**Kick-off: vertical hold-down toggle clamp, front mounting**

Fixture builders buy our larger clamps but go elsewhere for a small one that screws to the front of a fixture plate and reaches over its top edge. They use it for assembly, gauging, tack welding and light machining. We want a hand-operated toggle clamp that is locked when its handle stands upright. Plan on 20,000 a year.

**Must fit**
- Six M5 screws in a vertical face: two columns 27 mm apart, with three rows at 0, 10.2 and 22.9 mm from the lowest.
- A standard M6 pressing spindle.

**Targets**
- Pressing point adjustable from 4 to 26 mm in front of the mounting face, and from 7 to 12 mm above the top screw row.
- Holds 2,200 N of lift at 4 mm and 1,200 N at 26 mm without permanent set.
- A hand push of 100 N leaves at least 400 N on the work at any reach.
- Arm opens at least 65 degrees for a handle swing of at most 75.
- The idle handle stays where it is left, whichever way up the fixture is.
- Pressing point wanders sideways by at most 0.6 mm either way when new.
- 250,000 strokes with an occasional drop of oil.
- Shut, it fits within 100 mm front to back, 45 mm wide and 175 mm high. Mass is at most 350 g.
- It must not mark painted work. Expect indoor air with coolant mist.

**Cost**
Factory cost is at most 7 euros, assembled. Labour and machine minutes will decide that more than steel will.

**Means**
We have a general metalware works with machining, welding, presses, heat treatment and an assembly bench. Regular suppliers cover castings, forgings, plastics, rubber, turned and headed parts, springs, plating and standard fasteners.

---

Positions are in mm from the handle's pivot on the base, forward and up. The pivots are A (handle on base), B (arm on base), C (link in handle) and D (link in arm).

**1. What the lift does to the linkage**

I put B 20.7 mm behind A and the mounting face 15.7 mm ahead of A. Lift at 4 mm then acts 40.4 mm from B: 2,200 × 40.4 = 89 N m. At 26 mm it is 1,200 × 62.4 = 75 N m. I size for 100 N m, which is 2,700 N at 37 mm from B. For the outer end I take 1,310 N.

**2. A lock that also opens wide**

An eccentric cam is simpler. To lock by friction it may rise only about 1 in 10, so a cam of 15 mm radius gains about 2 mm in 75 degrees. At 18.5 mm from B that opens the arm by 6 degrees, so the cam loses.

A four-bar toggle does both jobs. A to C is 34.8 mm, C to D 18.8 mm and B to D 18.5 mm. A handle swing of 66 degrees opens the arm by 76.

Shut, the link's line passes 17.4 mm from B, so it carries 100,000 / 17.4 = 5.7 kN in compression. The handle carries about the same in tension between A and C.

**3. Staying shut without a catch**

D stops 0.5 mm past the line from A to C. That is well beyond the 0.04 mm of play in each joint. A flat sole on the link then lands on the base, and lift only drives it down harder: 5,700 × 0.5 / 5.3 = about 540 N on 3 × 6 mm, or 30 MPa. But a sole 0.1 mm proud takes 0.1 × 18.8 × 16 / (5.3 × 34.8) = 0.16 mm off the 0.5 mm, so the tolerances of sole and pivots must be worked out before release. A heel on the same link meets the base's rear edge as the open stop, so neither stop needs an extra piece.

**4. Which plate runs where**

The base and the link share the middle plane, each 6 mm thick, so the sole bears across the whole base. Two arm plates straddle them with a 6.3 mm gap, and two handle halves run outside with 12.8 mm between them. A single handle plate in the middle would meet the base at A, and the base would have to fork.

The handle must then pass over the heads of the rivet at B. These stand 8.15 mm from the middle, while the handle's inner face is at 6.4. Each half therefore has a pocket pressed 2.7 mm outward.

**5. An arm that is its own slide**

A solid bar would need a through slot about 36 mm long, milled 20,000 times a year. The cost aim rules that out. Two 3 mm blanks leave the slot between them for nothing.

They are 12.7 mm deep. Fully out, 1,310 N bends the start of the parallel part with 1,310 × 35.7 = 46,800 N mm. The section modulus is 6 × 12.7² / 6 = 161 mm³, which gives 290 MPa. Structural steel yields at 355 and would leave little for a knock. I use C45 at 35 HRC, which the handle needs anyway.

The spindle slides 29.9 mm, between a shoulder and a lip on the arm's top edge. Two thin nuts clamp it through flanged washers that bridge the slot and embrace the plates.

**6. A base from two bent halves**

A plate with a welded flange costs a weld on every clamp, and heat pulls the face and the pivots out of true. Two mirrored 3 mm pressings in S355, back to back, give a 6 mm web and two flanges, 38.6 mm across. The bend radius is 3 mm, and the 5.6 mm holes stay 4.7 mm clear of the bend.

**7. Pivots that stay tight**

Pins running in bare S355 would wear the base and link. I press hardened 16MnCr5 bushes into both, with a 6 mm bore for 5.94 mm journals of 420 stainless. The bores close by about 0.02 mm in pressing, which leaves 0.04 mm of play. At D the pressure is 5,700 / (5.94 × 6) = 160 MPa.

Each pin has shoulders, so setting its ends clamps the plates to the pin and not to the base. Float is 0.3 mm in all at B and D. Each tenon at A, C and D carries 2,850 N on a 5 mm circle, or 145 MPa in shear.

**8. A handle that stays put**

Snug riveting gives drag until the first few hundredths wear off. I put a bought disc spring at C, squeezed by 0.25 mm to about 285 N. With greased friction of 0.09 on two faces at a mean radius of 3.2 mm, drag is about 165 N mm. I estimate that the weight asks for 85 at most. Wear of 0.05 mm costs roughly a sixth of the force.

**9. What touches hand and work**

The tip is polyamide moulded round the spindle's head, with a 12 mm face and 5.5 mm of plastic beneath the head. Neoprene would be kinder to paint, but 2,200 N on 113 mm² is 19 MPa. Rubber would squash under that and let the work rise, and work that lifts under a cutter can be thrown. Wet PA66 yields at about 40 MPa and, with a modulus of about 1,000, gives 19 × 5.5 / 1,000 = 0.1 mm. With so little give the spindle needs finer setting: a tenth of a turn moves it 0.1 mm. The TPE grip is held on the paired tangs by a tight slot and barbs.

**Making 20,000 a year**

- Base halves: progressive die, zinc. The bush seats are reamed through both halves at once, since two press fits 20.7 mm apart must line up.
- Arm plates: blanked, reamed, countersunk, hardened, zinc. One die serves both sides.
- Handle halves: blanked, pressed, trimmed, then reamed after forming; hardened and tempered in a clamp, zinc.
- Link: blanked from 6 mm S355. Its eyes have 2.4 mm walls, so the seats are drilled and reamed.
- Bushes and pins: cold formed, hardened and ground. The pins' ends stay soft for setting.
- Spindle: cold headed, thread rolled. Washers: progressive die, case hardened.
- Grip: injection moulded. Tip: injection moulded round the spindle's head.
- Bought: disc spring DIN 2093 B 12.5, two ISO 4035 M6 nuts.

**Assembly**

1. Clamp the base halves with their flanges on one face, ream, and press in a long and a short bush before unclamping.
2. Press the other two bushes into the link. Grease the bores and insert the pins.
3. Fit the far arm plate, the link and the near arm plate. Roll the rivet at B and flare the pin at D, which the handle later covers.
4. Add the far handle half, the disc spring and the near half. Roll the rivets at A and C.
5. Push on the warm grip.
6. Fit the spindle with its nuts and washers.
7. Check the opening and the snap over centre.

**Check against the brief**

- Screw pattern and M6 spindle: met, with columns 27 mm apart, rows at 0, 10.2 and 22.9 mm, and a 6.3 mm slot for the thread.
- Reach: met, from 0.6 mm behind the face to 29.3 mm in front.
- Height: met, 5.8 to 13.8 mm above the top row. Close in, the tip stands over the flange and can go down only 3 mm; farther out it goes down 5.
- Holding: to be tested. The weak spot is the pocket's inside corner in the handle, which lies in the pull from A to C. I estimate 780 to 900 MPa there at 100 N m, against a yield of about 950. The pocket is the price of rivet heads at B. If that corner sets, the handle needs thicker sheet. The flange bends need the same proof load.
- Tip under full lift: met for a short load, 19 MPa against a yield of about 40. Creep under a lasting load and the heat of tack welds aren't covered by that, and need a trial under load.
- Hand push: to be tested. I estimate at least 5 times the push at full reach, so 500 N.
- Opening and swing: met, 76 and 66 degrees.
- Idle handle: to be tested; the estimated drag is about twice the need.
- Sideways wander: to be tested. At 26 mm, tilt in the bush alone gives 0.04 × 62.4 / 6 = 0.42 mm either way. The arm's side float of 0.15 can't all add to that, because the arm plates touch the base about 21 mm ahead of B: 0.15 + 0.04 × 41.4 / 6 = 0.43 mm. The tip hangs below B, so roll adds about 0.04, which makes 0.47 mm at nominal fits. Another 0.017 mm of play would use up the rest, so the scatter within a batch must be measured.
- 250,000 strokes: to be tested. Each stroke also loads the pocket's corner, so its fatigue has to be worked out first. The riveted linkage can't be rebushed and is replaced whole.
- Size: met, 90 × 38.6 × 156 mm. Mass: met, 300 g.
- Marking: to be tested on painted panels, a harder test for polyamide than for rubber. Coolant mist: zinc on the plates, stainless pins; to be tested.
- Cost: not costed. Suppliers' prices and machine and assembly minutes must be added up against the 7 euros. Strip pressings, the unmilled slot, the shared arm die and the stops built into the link serve it.

design.py (build123d, millimetres) builds the pieces and their assembly, and ends with product, the parts list, where each made piece names the folder of its shop programs. Its other words: bodies: what moves as one, the first standing still; joins: how the copies of a body hold; joints: a tree, each at 0 in the pose drawn; after: joints that move first; holds_by: the pair that keeps a setting, or hand, or load; flexible: thin and springy; stops: copies that meet at the end of a range; loops: pins that close a linkage; order: each copy with the way it comes from, and how far; show: about six seconds of the product at work; stands: false if it is held, hung or bolted down; mounted: what a wall, door or bench holds; comes_out: pulls right out; carries: the load of its use; yearly: how many are made in a year; spec: the ratings, loads, sizes and flows of such a product; tolerances: datums, sizes and fits that matter, by piece.

FILE: design.py
"""Vertical hold-down toggle clamp with a front-mount base, standing shut.

Pivots: A handle on base, B arm on base, C link in handle, D link in arm.
The plates are drawn flat in XY about pivot A, with +x toward the work and +z toward the near side.
"""
from math import acos, asin, atan2, cos, degrees, dist, hypot, pi, radians, sin, tan

from build123d import *


# Plates and their stack
T = 3
BEND_R = 3
ARM_PLAY, HANDLE_PLAY = 0.15, 0.25  # a side, kept by the rivets' shoulders; more than strip and shoulders scatter
ARM_IN = T + ARM_PLAY
ARM_OUT = ARM_IN + T
HANDLE_IN = ARM_OUT + HANDLE_PLAY
HANDLE_OUT = HANDLE_IN + T

# Linkage
PIVOT_Z = 52.2
LEAN = 4  # the shut handle leans back
HANDLE_SWING, ARM_SWING = 66, 76
A, B = (0, 0), (-20.7, 0)
HANDLE_C = (-14.8, 31.5)
A_TO_D, PAST_CENTRE = 16, 0.5  # shut, D lies behind the line from A to C
C_WAY = Vector(HANDLE_C).rotate(Axis.Z, LEAN).normalized()
C = tuple(C_WAY * hypot(*HANDLE_C))[:2]
D = tuple(C_WAY * A_TO_D + C_WAY.rotate(Axis.Z, 90) * PAST_CENTRE)[:2]

# Pivots: each rivet is a hard journal between two shoulders, with a soft tenon in each plate
BUSH_BORE, BUSH_CHAMFER = 6, 0.2
BUSH_SEAT = 7.6  # reamed; wide enough for a bush wall of 0.8
BUSH_D = BUSH_SEAT + 0.02  # the zinc in the link's seats adds 0.01 to the fit
BASE_SEAT = BUSH_SEAT - 0.01  # reamed through both plated halves at once, and so bare
JOURNAL_D = BUSH_BORE - 0.06  # greased; the bore closes by 0.02 when the bush is pressed in
TENON_D, ROOT_R = 5, 0.1  # setting swells the tenon tight in its reamed hole
HEAD_D, HEAD_H, CURL_WALL, CURL_LIP = 7.8, 2, 0.55, 0.4  # the tenon's hollow end, rolled over onto the plate; it thins toward its lip
CURL_R, CURL_FOOT_R, CURL_IN_R = 0.9, 0.7, 0.4
RECESS_D, RECESS_R = TENON_D - 2 * CURL_WALL, 0.5  # its floor lies as deep as the plate's face
SINK_D, FLARE_UNDER, FLARE_DEEP = 6.4, 0.1, 0.8  # pin D is flared just under flush, so that the handle passes over it

# Disc spring DIN 2093 B 12.5: it presses the bush at C against the far handle half, with 285 N
DISC_D, DISC_BORE, DISC_T, DISC_FREE, DISC_FITTED = 12.5, 6.2, 0.5, 0.85, 0.6

# Base
LOBE_R = 6.9
BASE_REAR = B[0] - LOBE_R
BASE_KNEE, KNEE_R, STEP_R = 28.5, 4, 1.5
MOUNT_X = 15.7
BASE_BEND_X = MOUNT_X - T - BEND_R
FLANGE_W, FLANGE_H, FLANGE_R = 19.3, 34.5, 3.2
MOUNT_D, MOUNT_ROWS, MOUNT_HEIGHTS = 5.6, 27, (5.8, 16, 28.7)  # front-mount face, for six M5 screws

# Arm
ARM_LOW, ARM_DEPTH, ARM_END = 9.5, 12.7, 56.6
ARM_TOP = ARM_LOW + ARM_DEPTH
BACK_SLOPE = 44  # flat enough to pass the disc spring when the clamp is open
BELLY_SLOPE, BELLY_R = 35, 14
LIP_L, LIP_H, LIP_R = 3, 1.3, 1.2
SHOULDER_X, SHOULDER_H, SHOULDER_FOOT, SHOULDER_TOP = 1.5, 3.7, 9.8, 4.6

# Handle, upright
NOSE_R, BROW_Y, BROW_R, NECK_R = 4.7, 33.5, 11, 6
TANG_X, TANG_W = -16.1, 10.5
TANG_TOP, TANG_R = 99.5, 4
TANG_FRONT, TANG_REAR = TANG_X + TANG_W / 2, TANG_X - TANG_W / 2
BARB_Y, BARB_H, BARB_FACE, BARB_L, BARB_R = (72, 86), 0.7, 1.4, 6, 1.5  # they bite into the grip
CRANK_Y, CRANK_ANGLE = 51.5, 45
CRANK_R = 4.5  # as tight as the handle's steel bends
EAR, EAR_R, EAR_HOLE, EAR_BLEND = (TANG_REAR, 44.2), 5.5, 4.8, 2.5
EYE_R = 6.3
THROAT = [(TANG_REAR, 28.3, EYE_R), (-11.5, 22, 6), (-7.5, 13, 12)]
CHIN_Y, CHIN_SLOPE, CHIN_R = 5, 120, 6
POCKET, POCKET_WAY, POCKET_RUN = (-7.6, 19.6), 228, 8
POCKET_R, POCKET_H, POCKET_EDGE, POCKET_BLEND = 5, 2.7, 1, 3
POCKET_IN_EDGE, POCKET_IN_BLEND = 3.5, 4  # coined; the pull from A to C runs through this corner
POCKET_DRAFT = 40  # the flank keeps the sheet's thickness and clears the rivet

# Link
LINK_T = 2 * T
LINK_FRONT, LINK_BROW, LINK_BROW_R = 1.6, 26.6, 5.5
HEEL, STOP_R, SOLE_L, LINK_EYE_R = (-23.9, 32.6), 3, 3, 6.2
WAIST, WAIST_R = (-29.8, 17.6), 12  # room for the base's rear lobe

# Grip
GRIP_Y, GRIP_L, MOUTH_D, DOME_D = 59.4, 45.5, 15.8, 21.2
BEVEL_IN, BEVEL_H = 2.2, 2.4
GATE_CUT = 0.15  # taken off the dome's rear with the gate
PANEL_Z, PANEL_L, PANEL_W, PANEL_DEEP = 23, 30, 6, 0.5
GRIP_SQUEEZE, CORE_DRAFT, LEAD_IN = 0.1, 0.5, 0.5  # the slot is 0.1 tight on the paired tangs at its mouth, 0.8 at its end

# Spindle: ISO metric M6 x 1
SPINDLE_X, SPINDLE_TOP = 31, 32
REACH = [-15.9, 14]  # along the arm, from its shoulder to its lips
THREAD_D, PITCH, THREAD_L, POINT = 6, 1, 32, 0.8
SHANK_D = THREAD_D - 0.65 * PITCH
TIP_H, TIP_RIM_H, TIP_RIM_D, TIP_FACE_D = 14.7, 11.3, 16, 12
PAD, FOOT_AF, FOOT_H, FOOT_EDGE = 5.5, 11, 4, 1  # the plastic under the head, which is as wide as the tip's face and has six flats
SHANK_L = TIP_H - PAD - FOOT_H
NUT_AF, NUT_H = 10, 3  # ISO 4035 thin nuts, locked against each other through the arm
WASHER_T, WASHER_HOLE, WASHER_R = 1.2, 6.6, 0.6
WASHER_SPAN = 2 * (ARM_OUT + WASHER_R)
WASHER_L, WASHER_W = 17.5, 19.4  # its blank, wide enough for flanges that a die can bend
K = 0.38  # where the neutral layer lies in a bend


def lobe(centre, r, start, end):
    """Two corners that carry an outline round a circle, from one direction to another."""
    step = (end - start) / 4
    reach = r / cos(radians(step))
    return [(centre[0] + reach * cos(radians(start + k * step)), centre[1] + reach * sin(radians(start + k * step)), r - 0.01) for k in (1, 3)]


def meet(corner, slope, y):
    """The x at which an edge that leaves a corner at this slope reaches y."""
    return corner[0] + (y - corner[1]) / tan(radians(slope))


def rounded(corners):
    """The face inside corners (x, y, radius)."""
    with BuildSketch() as sketch:
        with BuildLine():
            FilletPolyline([c[:2] for c in corners], radius=[c[2] for c in corners], close=True)
        make_face()
    return sketch.sketch


def belted(circles):
    """The face inside a belt that runs anticlockwise round circles (centre, radius)."""
    ways = [degrees(atan2(q[1] - p[1], q[0] - p[0]) - acos((r - s) / dist(p, q))) for (p, r), (q, s) in zip(circles, circles[1:] + circles[:1])]
    with BuildSketch() as sketch:
        with BuildLine():
            arcs = [CenterArc(centre, r, ways[k - 1], (ways[k] - ways[k - 1]) % 360) for k, (centre, r) in enumerate(circles)]
            for k, arc in enumerate(arcs):
                Line(arcs[k - 1] @ 1, arc @ 0)
        make_face()
    return sketch.sketch


def web_corners():
    low = -PIVOT_Z
    return [(BASE_BEND_X, low, 0), (BASE_BEND_X, low + FLANGE_H, 0), (LOBE_R, low + FLANGE_H, STEP_R), (LOBE_R, LOBE_R, LOBE_R),
            (BASE_REAR, LOBE_R, LOBE_R), (BASE_REAR, low + BASE_KNEE, KNEE_R), (BASE_REAR + BASE_KNEE, low, KNEE_R)]


def make_base_half_near():
    with BuildPart() as base:
        with BuildSketch():
            add(rounded(web_corners()))
            with Locations(A, B):
                Circle(BASE_SEAT / 2, mode=Mode.SUBTRACT)
        extrude(amount=T)
        with BuildSketch(Plane.XZ.offset(PIVOT_Z)):
            add(rounded([(BASE_BEND_X - T, 0, 0), (MOUNT_X, 0, BEND_R + T), (MOUNT_X, FLANGE_W, 0),
                         (MOUNT_X - T, FLANGE_W, 0), (MOUNT_X - T, T, BEND_R), (BASE_BEND_X - T, T, 0)]))
        extrude(amount=-FLANGE_H)
        fillet(base.edges().filter_by(Axis.X).group_by(Axis.Z)[-1], FLANGE_R)
        with Locations(Plane.YZ.offset(MOUNT_X)), Locations([(z - PIVOT_Z, MOUNT_ROWS / 2) for z in MOUNT_HEIGHTS]):
            Hole(MOUNT_D / 2)
    return base.part


def make_base_half_far():
    return mirror(make_base_half_near(), Plane.XY)


def arm_corners():
    back, belly = lobe(B, LOBE_R, 90 + BACK_SLOPE, 270 + BELLY_SLOPE)
    crest = ARM_TOP + SHOULDER_H
    return [back, belly, (meet(belly, BELLY_SLOPE, ARM_LOW), ARM_LOW, BELLY_R), (ARM_END, ARM_LOW, 0),
            (ARM_END, ARM_TOP + LIP_H, LIP_R), (ARM_END - LIP_L + LIP_H, ARM_TOP + LIP_H, LIP_R), (ARM_END - LIP_L, ARM_TOP, LIP_R),
            (SHOULDER_X + SHOULDER_FOOT / 2, ARM_TOP, LIP_R), (SHOULDER_X + SHOULDER_TOP / 2, crest, LIP_R),
            (SHOULDER_X - SHOULDER_TOP / 2, crest, LIP_R), (SHOULDER_X - SHOULDER_FOOT / 2, ARM_TOP, LIP_R),
            (meet(back, BACK_SLOPE, ARM_TOP), ARM_TOP, LOBE_R)]


def make_arm_plate_near():
    with BuildPart() as arm:
        with BuildSketch():
            add(rounded(arm_corners()))
        extrude(amount=T)
        with Locations(B):
            Hole(TENON_D / 2)
        with Locations((*D, T)):
            CounterSinkHole(TENON_D / 2, SINK_D / 2, counter_sink_angle=90)
    return arm.part


def make_arm_plate_far():
    return mirror(make_arm_plate_near(), Plane.XY)


def barbs(edge, way):
    return [(edge + way * out, y + up, BARB_R) for y in BARB_Y for out, up in ((0, 0), (BARB_H, BARB_FACE), (0, BARB_L))]


def handle_outline(top=TANG_TOP, barbed=True):
    neck = BROW_Y + NOSE_R - TANG_FRONT
    nose = lobe(A, NOSE_R, 90 + CHIN_SLOPE, 360)
    tang = [(TANG_FRONT, top, TANG_R), (TANG_REAR, top, TANG_R)]
    if barbed:
        tang = [*barbs(TANG_FRONT, 1), *tang, *reversed(barbs(TANG_REAR, -1))]
    with BuildSketch() as outline:
        add(rounded([*nose, (NOSE_R, BROW_Y, BROW_R), (TANG_FRONT, neck, NECK_R), *tang, *THROAT,
                     (meet(nose[0], CHIN_SLOPE, CHIN_Y), CHIN_Y, CHIN_R)]))
        with Locations(EAR):
            Circle(EAR_R)
        fillet(outline.vertices().sort_by_distance((TANG_REAR, EAR[1] - EAR_R))[0], EAR_BLEND)
    return outline.sketch


def pocket_form(r, edge, blend):
    """One face of the pocket that passes over rivet B when the clamp opens, on a pad that lies under z = 0."""
    with BuildPart() as pocket:
        Box(4 * POCKET_RUN, 4 * POCKET_RUN, T, align=(Align.CENTER, Align.CENTER, Align.MAX))
        with BuildSketch():
            SlotCenterToCenter(POCKET_RUN, 2 * (r + POCKET_H * tan(radians(POCKET_DRAFT))))
        extrude(amount=POCKET_H, taper=POCKET_DRAFT)
        fillet(pocket.faces().filter_by(Plane.XY).sort_by(Axis.Z)[1].inner_wires()[0].edges(), blend)
        fillet(pocket.faces().sort_by(Axis.Z)[-1].edges(), edge)
    return Pos(POCKET) * Rot(Z=POCKET_WAY) * Pos(POCKET_RUN / 2, 0) * pocket.part


def handle_sheet():
    """The cranked sheet with its pocket, before it is trimmed."""
    rise = HANDLE_IN / tan(radians(CRANK_ANGLE))
    skew = T * tan(radians(CRANK_ANGLE / 2))
    low, high = -4 * NOSE_R, TANG_TOP + 3 * NOSE_R
    outside = pocket_form(POCKET_R, POCKET_EDGE, POCKET_BLEND)
    inside = pocket_form(POCKET_R - T * tan(radians(45 - POCKET_DRAFT / 2)), POCKET_IN_EDGE, POCKET_IN_BLEND)
    with BuildPart() as sheet:
        with BuildSketch(Plane.YZ):
            add(rounded([(low, HANDLE_IN, 0), (CRANK_Y - skew, HANDLE_IN, CRANK_R), (CRANK_Y + rise - skew, 0, CRANK_R + T), (high, 0, 0),
                         (high, T, 0), (CRANK_Y + rise, T, CRANK_R), (CRANK_Y, HANDLE_OUT, CRANK_R + T), (low, HANDLE_OUT, 0)]))
        extrude(amount=TANG_TOP / 2, both=True)
        add(Pos(Z=HANDLE_OUT) * outside)
        add(Pos(Z=HANDLE_IN) * inside, mode=Mode.SUBTRACT)
    return sheet.part


def make_handle_half_near():
    sheet, outline = handle_sheet(), handle_outline()
    with BuildPart() as handle:
        add(sheet)
        extrude(outline, amount=2 * HANDLE_OUT, both=True, mode=Mode.INTERSECT)
        with Locations(A, HANDLE_C):
            Hole(TENON_D / 2)
        with Locations(EAR):
            Hole(EAR_HOLE / 2)
    return handle.part


def make_handle_half_far():
    return mirror(make_handle_half_near(), Plane.XY)


def make_link():
    """The flat sole stops the shut clamp on top of the base, the heel stops the open one on its rear edge."""
    sole = [((LINK_FRONT - STOP_R - back, LOBE_R + STOP_R), STOP_R) for back in (SOLE_L, 0)]
    brow = (LINK_FRONT - LINK_BROW_R, LINK_BROW)
    with BuildPart() as link:
        with BuildSketch():
            add(belted([*sole, (brow, LINK_BROW_R), (C, LINK_EYE_R), (D, LINK_EYE_R)]))
            add(belted([(C, LINK_EYE_R), (HEEL, STOP_R)]))
            with Locations(WAIST):
                Circle(WAIST_R, mode=Mode.SUBTRACT)
        extrude(amount=LINK_T / 2, both=True)
        with Locations(C, D):
            Hole(BUSH_SEAT / 2)
    return link.part


def make_bush(length):
    with BuildPart() as bush:
        Cylinder(BUSH_D / 2, length)
        chamfer(bush.edges().filter_by(GeomType.CIRCLE), BUSH_CHAMFER)
        Hole(BUSH_BORE / 2)
    return bush.part


def make_long_bush():
    return make_bush(2 * HANDLE_IN - DISC_FITTED)


def make_short_bush():
    return make_bush(LINK_T)


def make_disc_spring():  # drawn unloaded
    with BuildPart() as disc:
        with BuildSketch(Plane.XZ):
            Polygon((DISC_D / 2, 0), (DISC_D / 2, DISC_T), (DISC_BORE / 2, DISC_FREE), (DISC_BORE / 2, DISC_FREE - DISC_T), align=None)
        revolve(axis=Axis.Z)
    return disc.part


def both_ends(corners):
    """Half the section of a pin whose two ends are alike."""
    return rounded([*[(r, -z, edge) for r, z, edge in reversed(corners)], *corners])


def make_pin(shoulder, end):
    with BuildPart() as pin:
        with BuildSketch(Plane.XZ):
            add(both_ends([(JOURNAL_D / 2, shoulder, 0), (TENON_D / 2, shoulder, ROOT_R), *end]))
        revolve(axis=Axis.Z)
    return pin.part


def make_rivet(shoulder):  # the far end is like the near one
    face, top, rim, lip = shoulder + T, shoulder + T + HEAD_H, HEAD_D / 2, TENON_D / 2 + CURL_LIP
    inside = [(TENON_D / 2, top - CURL_WALL, CURL_IN_R), (rim - CURL_LIP, top - CURL_WALL, CURL_IN_R),
              (rim - CURL_LIP, face + CURL_LIP, CURL_IN_R), (lip, face + CURL_LIP, 0)]
    outside = [(lip, face, 0), (rim, face, CURL_FOOT_R), (rim, top, CURL_R), (RECESS_D / 2, top, CURL_R)]
    return make_pin(shoulder, [*inside, *outside, (RECESS_D / 2, face, RECESS_R), (0, face, 0)])


def make_long_rivet():
    return make_rivet(HANDLE_IN)


def make_short_rivet():
    return make_rivet(ARM_IN)


def make_link_pin():
    top, floor, rim = ARM_OUT - FLARE_UNDER, ARM_OUT - FLARE_DEEP, SINK_D / 2 - FLARE_UNDER
    return make_pin(ARM_IN, [(TENON_D / 2, ARM_OUT - (SINK_D - TENON_D) / 2, 0), (rim, top, 0), (RECESS_D / 2 + top - floor, top, 0),
                             (RECESS_D / 2, floor, 0), (0, floor, 0)])


def grip_form(inset=0):
    """A cone that runs into a ball, inset from the grip's skin."""
    with BuildPart() as form:
        with BuildSketch(Plane.XZ):
            with BuildLine():
                r, middle = DOME_D / 2 - inset, GRIP_L - DOME_D / 2
                taper = degrees(asin((DOME_D - MOUTH_D) / 2 / middle))
                dome = CenterArc((0, middle), r, -taper, 90 + taper)
                Polyline(dome @ 1, (0, 0), (MOUTH_D / 2 - inset, 0), dome @ 0)
            make_face()
        revolve(axis=Axis.Z)
    return form.part


def grip_skin():
    with BuildPart() as skin:
        add(grip_form())
        with BuildSketch(Plane.XZ), Locations((0, PANEL_Z)):
            SlotOverall(PANEL_L, PANEL_W, rotation=90)
        extrude(amount=DOME_D, both=True, mode=Mode.SUBTRACT)
        add(grip_form(PANEL_DEEP))
        with BuildSketch(Plane.YZ):
            edge = MOUTH_D / 2 - BEVEL_IN
            Polygon((edge, 0), (edge + 2 * BEVEL_IN, 0), (edge + 2 * BEVEL_IN, 2 * BEVEL_H), align=None)
            mirror(about=Plane.YZ)
        extrude(amount=DOME_D, both=True, mode=Mode.SUBTRACT)
        split(bisect_by=Plane.YZ.offset(GATE_CUT - DOME_D / 2))
    return skin.part


def tang_slot():
    with BuildPart() as slot:
        with BuildSketch():
            Rectangle(TANG_W - GRIP_SQUEEZE, 2 * T - GRIP_SQUEEZE)
        extrude(amount=TANG_TOP - GRIP_Y, taper=CORE_DRAFT)
        with BuildSketch():
            Rectangle(TANG_W + 2 * LEAD_IN, 2 * T + 2 * LEAD_IN)
        extrude(amount=3 * LEAD_IN, taper=30)
    return slot.part


def make_grip():
    with BuildPart() as grip:
        add(grip_skin())
        add(tang_slot(), mode=Mode.SUBTRACT)
    return grip.part


def spindle_foot():
    """Half the section of the head that the tip is moulded round, up to the thread at z = 0."""
    r, end = TIP_FACE_D / 2, PAD - TIP_H
    return [(0, end, 0), (r, end, FOOT_EDGE), (r, -SHANK_L, FOOT_EDGE), (SHANK_D / 2, -SHANK_L, FOOT_EDGE), (SHANK_D / 2, 0, 0)]


def make_spindle():
    r = THREAD_D / 2
    with BuildPart() as spindle:
        with BuildSketch(Plane.XZ):
            add(rounded([*spindle_foot(), (r, 0, 0), (r, THREAD_L - POINT, 0), (r - POINT, THREAD_L, 0), (0, THREAD_L, 0)]))
        revolve(axis=Axis.Z)
        with BuildSketch():
            RegularPolygon(FOOT_AF / 2, 6, major_radius=False)
        extrude(amount=THREAD_L, both=True, mode=Mode.INTERSECT)
    return spindle.part


def tip_skin():
    with BuildPart() as skin:
        with BuildSketch(Plane.XZ):
            Polygon((0, -TIP_H), (TIP_FACE_D / 2, -TIP_H), (TIP_RIM_D / 2, TIP_RIM_H - TIP_H), (THREAD_D / 2, 0), (0, 0), align=None)
        revolve(axis=Axis.Z)
    return skin.part


def make_tip():
    spindle = make_spindle()
    with BuildPart() as tip:
        add(tip_skin())
        add(spindle, mode=Mode.SUBTRACT)
    return tip.part


def make_washer():
    """A nearly round blank with two edges turned up; z = 0 is the face that bears on the arm."""
    r, flat = WASHER_L / 2, WASHER_SPAN / 2 - WASHER_R
    start = flat - (WASHER_W / 2 - r)  # of the bend, from the centre of the rim's arc
    bend = pi / 2 * (WASHER_R + K * WASHER_T)
    with BuildPart() as washer:
        for k in range(5):
            with BuildSketch(Plane(Pos(0, flat, WASHER_R) * Rot(X=90 + 90 * k / 4))), Locations((0, -WASHER_R - WASHER_T / 2)):
                Rectangle(2 * (r**2 - (start + bend * k / 4) ** 2) ** 0.5, WASHER_T)
        loft()
        with BuildSketch(Plane.XZ.offset(-WASHER_SPAN / 2)):
            with Locations((0, WASHER_R - start - bend)):
                Circle(r)
            with Locations((0, WASHER_R)):
                Rectangle(2 * r, r, align=(Align.CENTER, Align.MIN), mode=Mode.INTERSECT)
        extrude(amount=-WASHER_T)
        mirror(about=Plane.XZ)
        with BuildSketch():
            SlotOverall(WASHER_W, WASHER_L, rotation=90)
            Rectangle(WASHER_W, 2 * flat, mode=Mode.INTERSECT)
            Circle(WASHER_HOLE / 2, mode=Mode.SUBTRACT)
        extrude(amount=-WASHER_T)
    return washer.part


def make_nut():
    with BuildPart() as nut:
        Cylinder(NUT_AF / 2 + 1, NUT_H, align=(Align.CENTER, Align.CENTER, Align.MIN))
        for side in nut.faces().filter_by(Plane.XY):
            chamfer(side.edges(), 1, tan(radians(30)), reference=side)
        with BuildSketch():
            RegularPolygon(NUT_AF / 2, 6, major_radius=False)
            Circle(THREAD_D / 2, mode=Mode.SUBTRACT)
        extrude(amount=NUT_H, mode=Mode.INTERSECT)
    return nut.part


def point(place, y=0):
    """A place on the plates, in the product's coordinates."""
    return [place[0], y, PIVOT_Z + place[1]]


if __name__ == "__main__":
    plates = Pos(Z=PIVOT_Z) * Rot(X=90)
    handle = plates * Rot(Z=LEAN)
    spindle = Pos(SPINDLE_X, 0, PIVOT_Z)
    long_bush, short_bush, long_rivet = make_long_bush(), make_short_bush(), make_long_rivet()
    washer, nut = make_washer(), make_nut()
    assembly = Compound(children=[
        plates * make_base_half_near(),  # Base half near-1
        plates * make_base_half_far(),  # Base half far-1
        plates * Pos(Z=ARM_IN) * make_arm_plate_near(),  # Arm plate near-1
        plates * Pos(Z=-ARM_IN) * make_arm_plate_far(),  # Arm plate far-1
        plates * make_link(),  # Link-1
        handle * make_handle_half_near(),  # Handle half near-1
        handle * make_handle_half_far(),  # Handle half far-1
        plates * Pos(A) * long_bush,  # Long bush-1
        plates * Pos(*C, -DISC_FITTED / 2) * long_bush,  # Long bush-2
        *[plates * Pos(pivot) * short_bush for pivot in (B, D)],  # Short bush
        plates * Pos(*C, HANDLE_IN) * Rot(X=180) * make_disc_spring(),  # Disc spring-1
        *[plates * Pos(pivot) * long_rivet for pivot in (A, C)],  # Long rivet
        plates * Pos(B) * make_short_rivet(),  # Short rivet-1
        plates * Pos(D) * make_link_pin(),  # Link pin-1
        handle * Pos(TANG_X, GRIP_Y) * Rot(X=-90) * make_grip(),  # Grip-1
        spindle * Pos(Z=SPINDLE_TOP - THREAD_L) * make_spindle(),  # Spindle-1
        spindle * Pos(Z=SPINDLE_TOP - THREAD_L) * make_tip(),  # Tip-1
        spindle * Pos(Z=ARM_LOW) * washer,  # Flanged washer-1
        spindle * Pos(Z=ARM_TOP) * Rot(X=180) * washer,  # Flanged washer-2
        *[spindle * Pos(Z=z) * nut for z in (ARM_LOW - WASHER_T - NUT_H, ARM_TOP + WASHER_T)],  # Nut
    ])

NEAR, FAR, UP, DOWN = [0, -1, 0], [0, 1, 0], [0, 0, 1], [0, 0, -1]
LOWER_SEAT, UPPER_SEAT = point((SPINDLE_X, ARM_LOW)), point((SPINDLE_X, ARM_TOP))
HOLDING = 1800
CLAMPING = 40000  # N mm on the arm, which the toggle gives in its last degrees only, not all through the swing
SETTING = 5 * 360  # five turns up or down; in the inner 6 of the reach the tip stands over the base, whose top is three turns down
PLATE = {"material": "structural steel S355", "finish": "zinc steel"}
LEVER = {"material": "steel C45", "finish": "zinc steel"}  # formed soft, then hardened and tempered
BUSH = {"material": "case-hardening steel 16MnCr5", "finish": "grey phosphated steel"}
RIVET = {"material": "stainless steel 420", "finish": "#b38f7a steel", "set": True}  # bronze from tempering
BASES, ARMS, HANDLES = ([f"{piece} {side}-1" for side in ("near", "far")] for piece in ("Base half", "Arm plate", "Handle half"))

product = {
    "name": "Vertical hold-down toggle clamp",
    "yearly": 20000,
    "pieces": {
        "Base half near": {"folder": "base_half_near", **PLATE},
        "Base half far": {"folder": "base_half_far", **PLATE},
        "Arm plate near": {"folder": "arm_plate_near", **LEVER},
        "Arm plate far": {"folder": "arm_plate_far", **LEVER},
        "Link": {"folder": "link", **PLATE},
        "Handle half near": {"folder": "handle_half_near", **LEVER},
        "Handle half far": {"folder": "handle_half_far", **LEVER},
        "Long bush": {"folder": "long_bush", **BUSH},
        "Short bush": {"folder": "short_bush", **BUSH},
        "Long rivet": {"folder": "long_rivet", **RIVET},
        "Short rivet": {"folder": "short_rivet", **RIVET},
        "Link pin": {"folder": "link_pin", **RIVET},
        "Disc spring": {"bought": "disc spring DIN 2093 B, 12.5 x 6.2 x 0.5, 293 N", "material": "spring steel 51CrV4",
                        "finish": "phosphated, dark grey", "grams": 0.36, "flexible": True},
        "Grip": {"folder": "grip", "material": "TPE", "finish": "#d02c35 plastic"},
        "Spindle": {"folder": "spindle", "material": "cold-heading steel C10C", "finish": "zinc steel"},
        "Tip": {"folder": "tip", "material": "polyamide PA66", "finish": "#d02c35 plastic"},
        "Flanged washer": {"folder": "flanged_washer", "material": "steel DC01", "finish": "zinc steel"},
        "Nut": {"bought": "ISO4035 M6", "finish": "zinc steel"},
    },
    "bodies": {
        "base": [*BASES, "Long bush-1", "Short bush-1"],
        "handle": [*HANDLES, "Long rivet-1", "Long rivet-2", "Disc spring-1", "Grip-1"],
        "link": ["Link-1", "Long bush-2", "Short bush-2"],
        "arm": [*ARMS, "Short rivet-1", "Link pin-1"],
        "lower washer": ["Flanged washer-1"],
        "upper washer": ["Flanged washer-2"],
        "spindle": ["Spindle-1", "Tip-1"],
        "lower nut": ["Nut-1"],
        "upper nut": ["Nut-2"],
    },
    "joins": [
        *[[bush, half, "press"] for bush in ("Long bush-1", "Short bush-1") for half in BASES],
        *[[bush, "Link-1", "press"] for bush in ("Long bush-2", "Short bush-2")],
        *[[rivet, plate, "stake"] for rivet in ("Short rivet-1", "Link pin-1") for plate in ARMS],
        *[[rivet, half, "stake"] for rivet in ("Long rivet-1", "Long rivet-2") for half in HANDLES],
        # The grip is pushed warm over both tangs as one bar, and their barbs bite into it
        *[["Grip-1", half, "press"] for half in HANDLES],
        ["Tip-1", "Spindle-1", "overmould"],
    ],
    "joints": [
        # The disc spring's drag at C holds the idle handle; on the work, the stop past centre locks it
        {"name": "handle", "type": "hinge", "on": "base", "moves": "handle", "at": point(A), "axis": NEAR, "range": [0, HANDLE_SWING],
         "holds_by": ["Disc spring-1", "Long bush-2"]},
        {"name": "link", "type": "hinge", "on": "handle", "moves": "link", "at": point(C), "axis": NEAR},
        {"name": "arm", "type": "hinge", "on": "base", "moves": "arm", "at": point(B), "axis": NEAR},
        # Spindle, nuts and washers slide as one loose stack, and the two nuts drawn tight keep reach and height
        {"name": "reach", "type": "slide", "on": "arm", "moves": "lower washer", "at": LOWER_SEAT, "axis": [1, 0, 0],
         "range": REACH, "after": {"upper nut": 180}, "holds_by": ["Flanged washer-1", "Arm plate near-1"]},
        {"name": "lower nut", "type": "hinge", "on": "lower washer", "moves": "lower nut", "at": LOWER_SEAT, "axis": UP,
         "after": {"upper nut": 180}, "holds_by": ["Nut-1", "Flanged washer-1"]},
        {"name": "height", "type": "screw", "on": "lower nut", "moves": "spindle", "at": LOWER_SEAT, "axis": UP,
         "pitch": PITCH, "range": [-SETTING, SETTING], "after": {"upper nut": SETTING}, "holds_by": ["Nut-1", "Spindle-1"]},
        {"name": "upper nut", "type": "screw", "on": "spindle", "moves": "upper nut", "at": UPPER_SEAT, "axis": UP,
         "pitch": PITCH, "range": [0, 3240], "comes_out": True},
        {"name": "upper washer", "type": "slide", "on": "lower washer", "moves": "upper washer", "at": UPPER_SEAT, "axis": UP,
         "range": [0, PITCH], "after": {"upper nut": 360}},
    ],
    "loops": [{"between": ["link", "arm"], "at": point(D), "axis": NEAR}],
    "stops": [  # each meets both base halves or both arm plates; only the near one is listed
        {"joint": "handle", "at": 0, "between": ["Link-1", "Base half near-1"]},
        {"joint": "handle", "at": HANDLE_SWING, "between": ["Link-1", "Base half near-1"]},
        *[{"joint": "reach", "at": end, "between": ["Flanged washer-2", "Arm plate near-1"]} for end in REACH],
    ],
    "order": [
        {"put": ["Base half far-1"]},
        {"put": ["Base half near-1"], "from": NEAR, "travel": 20},
        # Clamped with their flanges on one face, the halves are reamed together, and bushed before the clamp opens.
        # The short bushes are pressed flush on a flat anvil, the long ones to the floor of a pocket in it
        {"put": ["Long bush-1", "Short bush-1"], "from": NEAR, "travel": 20},
        {"put": ["Long rivet-1", "Short rivet-1"], "from": NEAR, "travel": 30},
        {"group": "link", "steps": [
            {"put": ["Link-1"]},
            {"put": ["Long bush-2", "Short bush-2"], "from": NEAR, "travel": 20},
            {"put": ["Long rivet-2", "Link pin-1"], "from": NEAR, "travel": 30}]},
        {"put": ["Arm plate far-1"], "from": FAR, "travel": 20},
        {"put": ["@link"], "from": NEAR, "travel": 30},
        {"put": ["Arm plate near-1"], "from": NEAR, "travel": 20},
        {"put": ["Handle half far-1"], "from": FAR, "travel": 20},
        {"put": ["Disc spring-1"], "from": NEAR, "travel": 20},
        {"put": ["Handle half near-1"], "from": NEAR, "travel": 20},
        {"put": ["Grip-1"], "from": [-sin(radians(LEAN)), 0, cos(radians(LEAN))], "travel": 45},
        {"group": "spindle", "steps": [
            {"put": ["Spindle-1"]},
            {"put": ["Tip-1"], "from": DOWN, "travel": 20},  # injection moulded round the head, not pushed on
            {"put": ["Nut-1"], "from": UP, "travel": 35},
            {"put": ["Flanged washer-1"], "from": UP, "travel": 35}]},
        {"put": ["@spindle"], "from": DOWN, "travel": 30},
        {"put": ["Flanged washer-2"], "from": UP, "travel": 20},
        {"put": ["Nut-2"], "from": UP, "travel": 20},
    ],
    "show": [
        {"move": {"handle": HANDLE_SWING}, "seconds": 1.3},
        {"move": {"handle": 0}, "seconds": 1.3},
        {"move": {"upper nut": 720}, "seconds": 0.6},
        {"move": {"reach": 10}, "seconds": 0.6},
        {"move": {"height": -720}, "seconds": 0.6},
        {"move": {"handle": HANDLE_SWING}, "seconds": 1},
        {"move": {"handle": 0}, "seconds": 1},
    ],
    "carries": [{"on": ["Tip-1"], "newtons": HOLDING, "way": UP}],
    "spec": {
        "size": [90, 38.6, 156],
        "grams": 300,
        "work": [{"drive": "handle", "by": "hand", "out": "arm", "travel": ARM_SWING, "newtons": CLAMPING}],
        "loads": [{"on": "Tip-1", "newtons": HOLDING, "way": UP}, {"joint": "handle", "newtons": 100}],
        # The upper two holes of each flange; the third lies 10.2 lower, and the rows are 27 apart
        "mates": [["Base half near-1", "holes 12.7"], ["Base half far-1", "holes 12.7"], ["Spindle-1", "M6"]],
    },
    "tolerances": {
        "together": [["Base half near", "Base half far"]],  # the bush seats at A and B
        "Long rivet": {"features": [{"at": [TENON_D / 2, 0, side * (HANDLE_IN + T / 2)], "size": "h11"} for side in (1, -1)]},  # tenons as headed
    },
    "stands": False,
    "mounted": BASES,
}
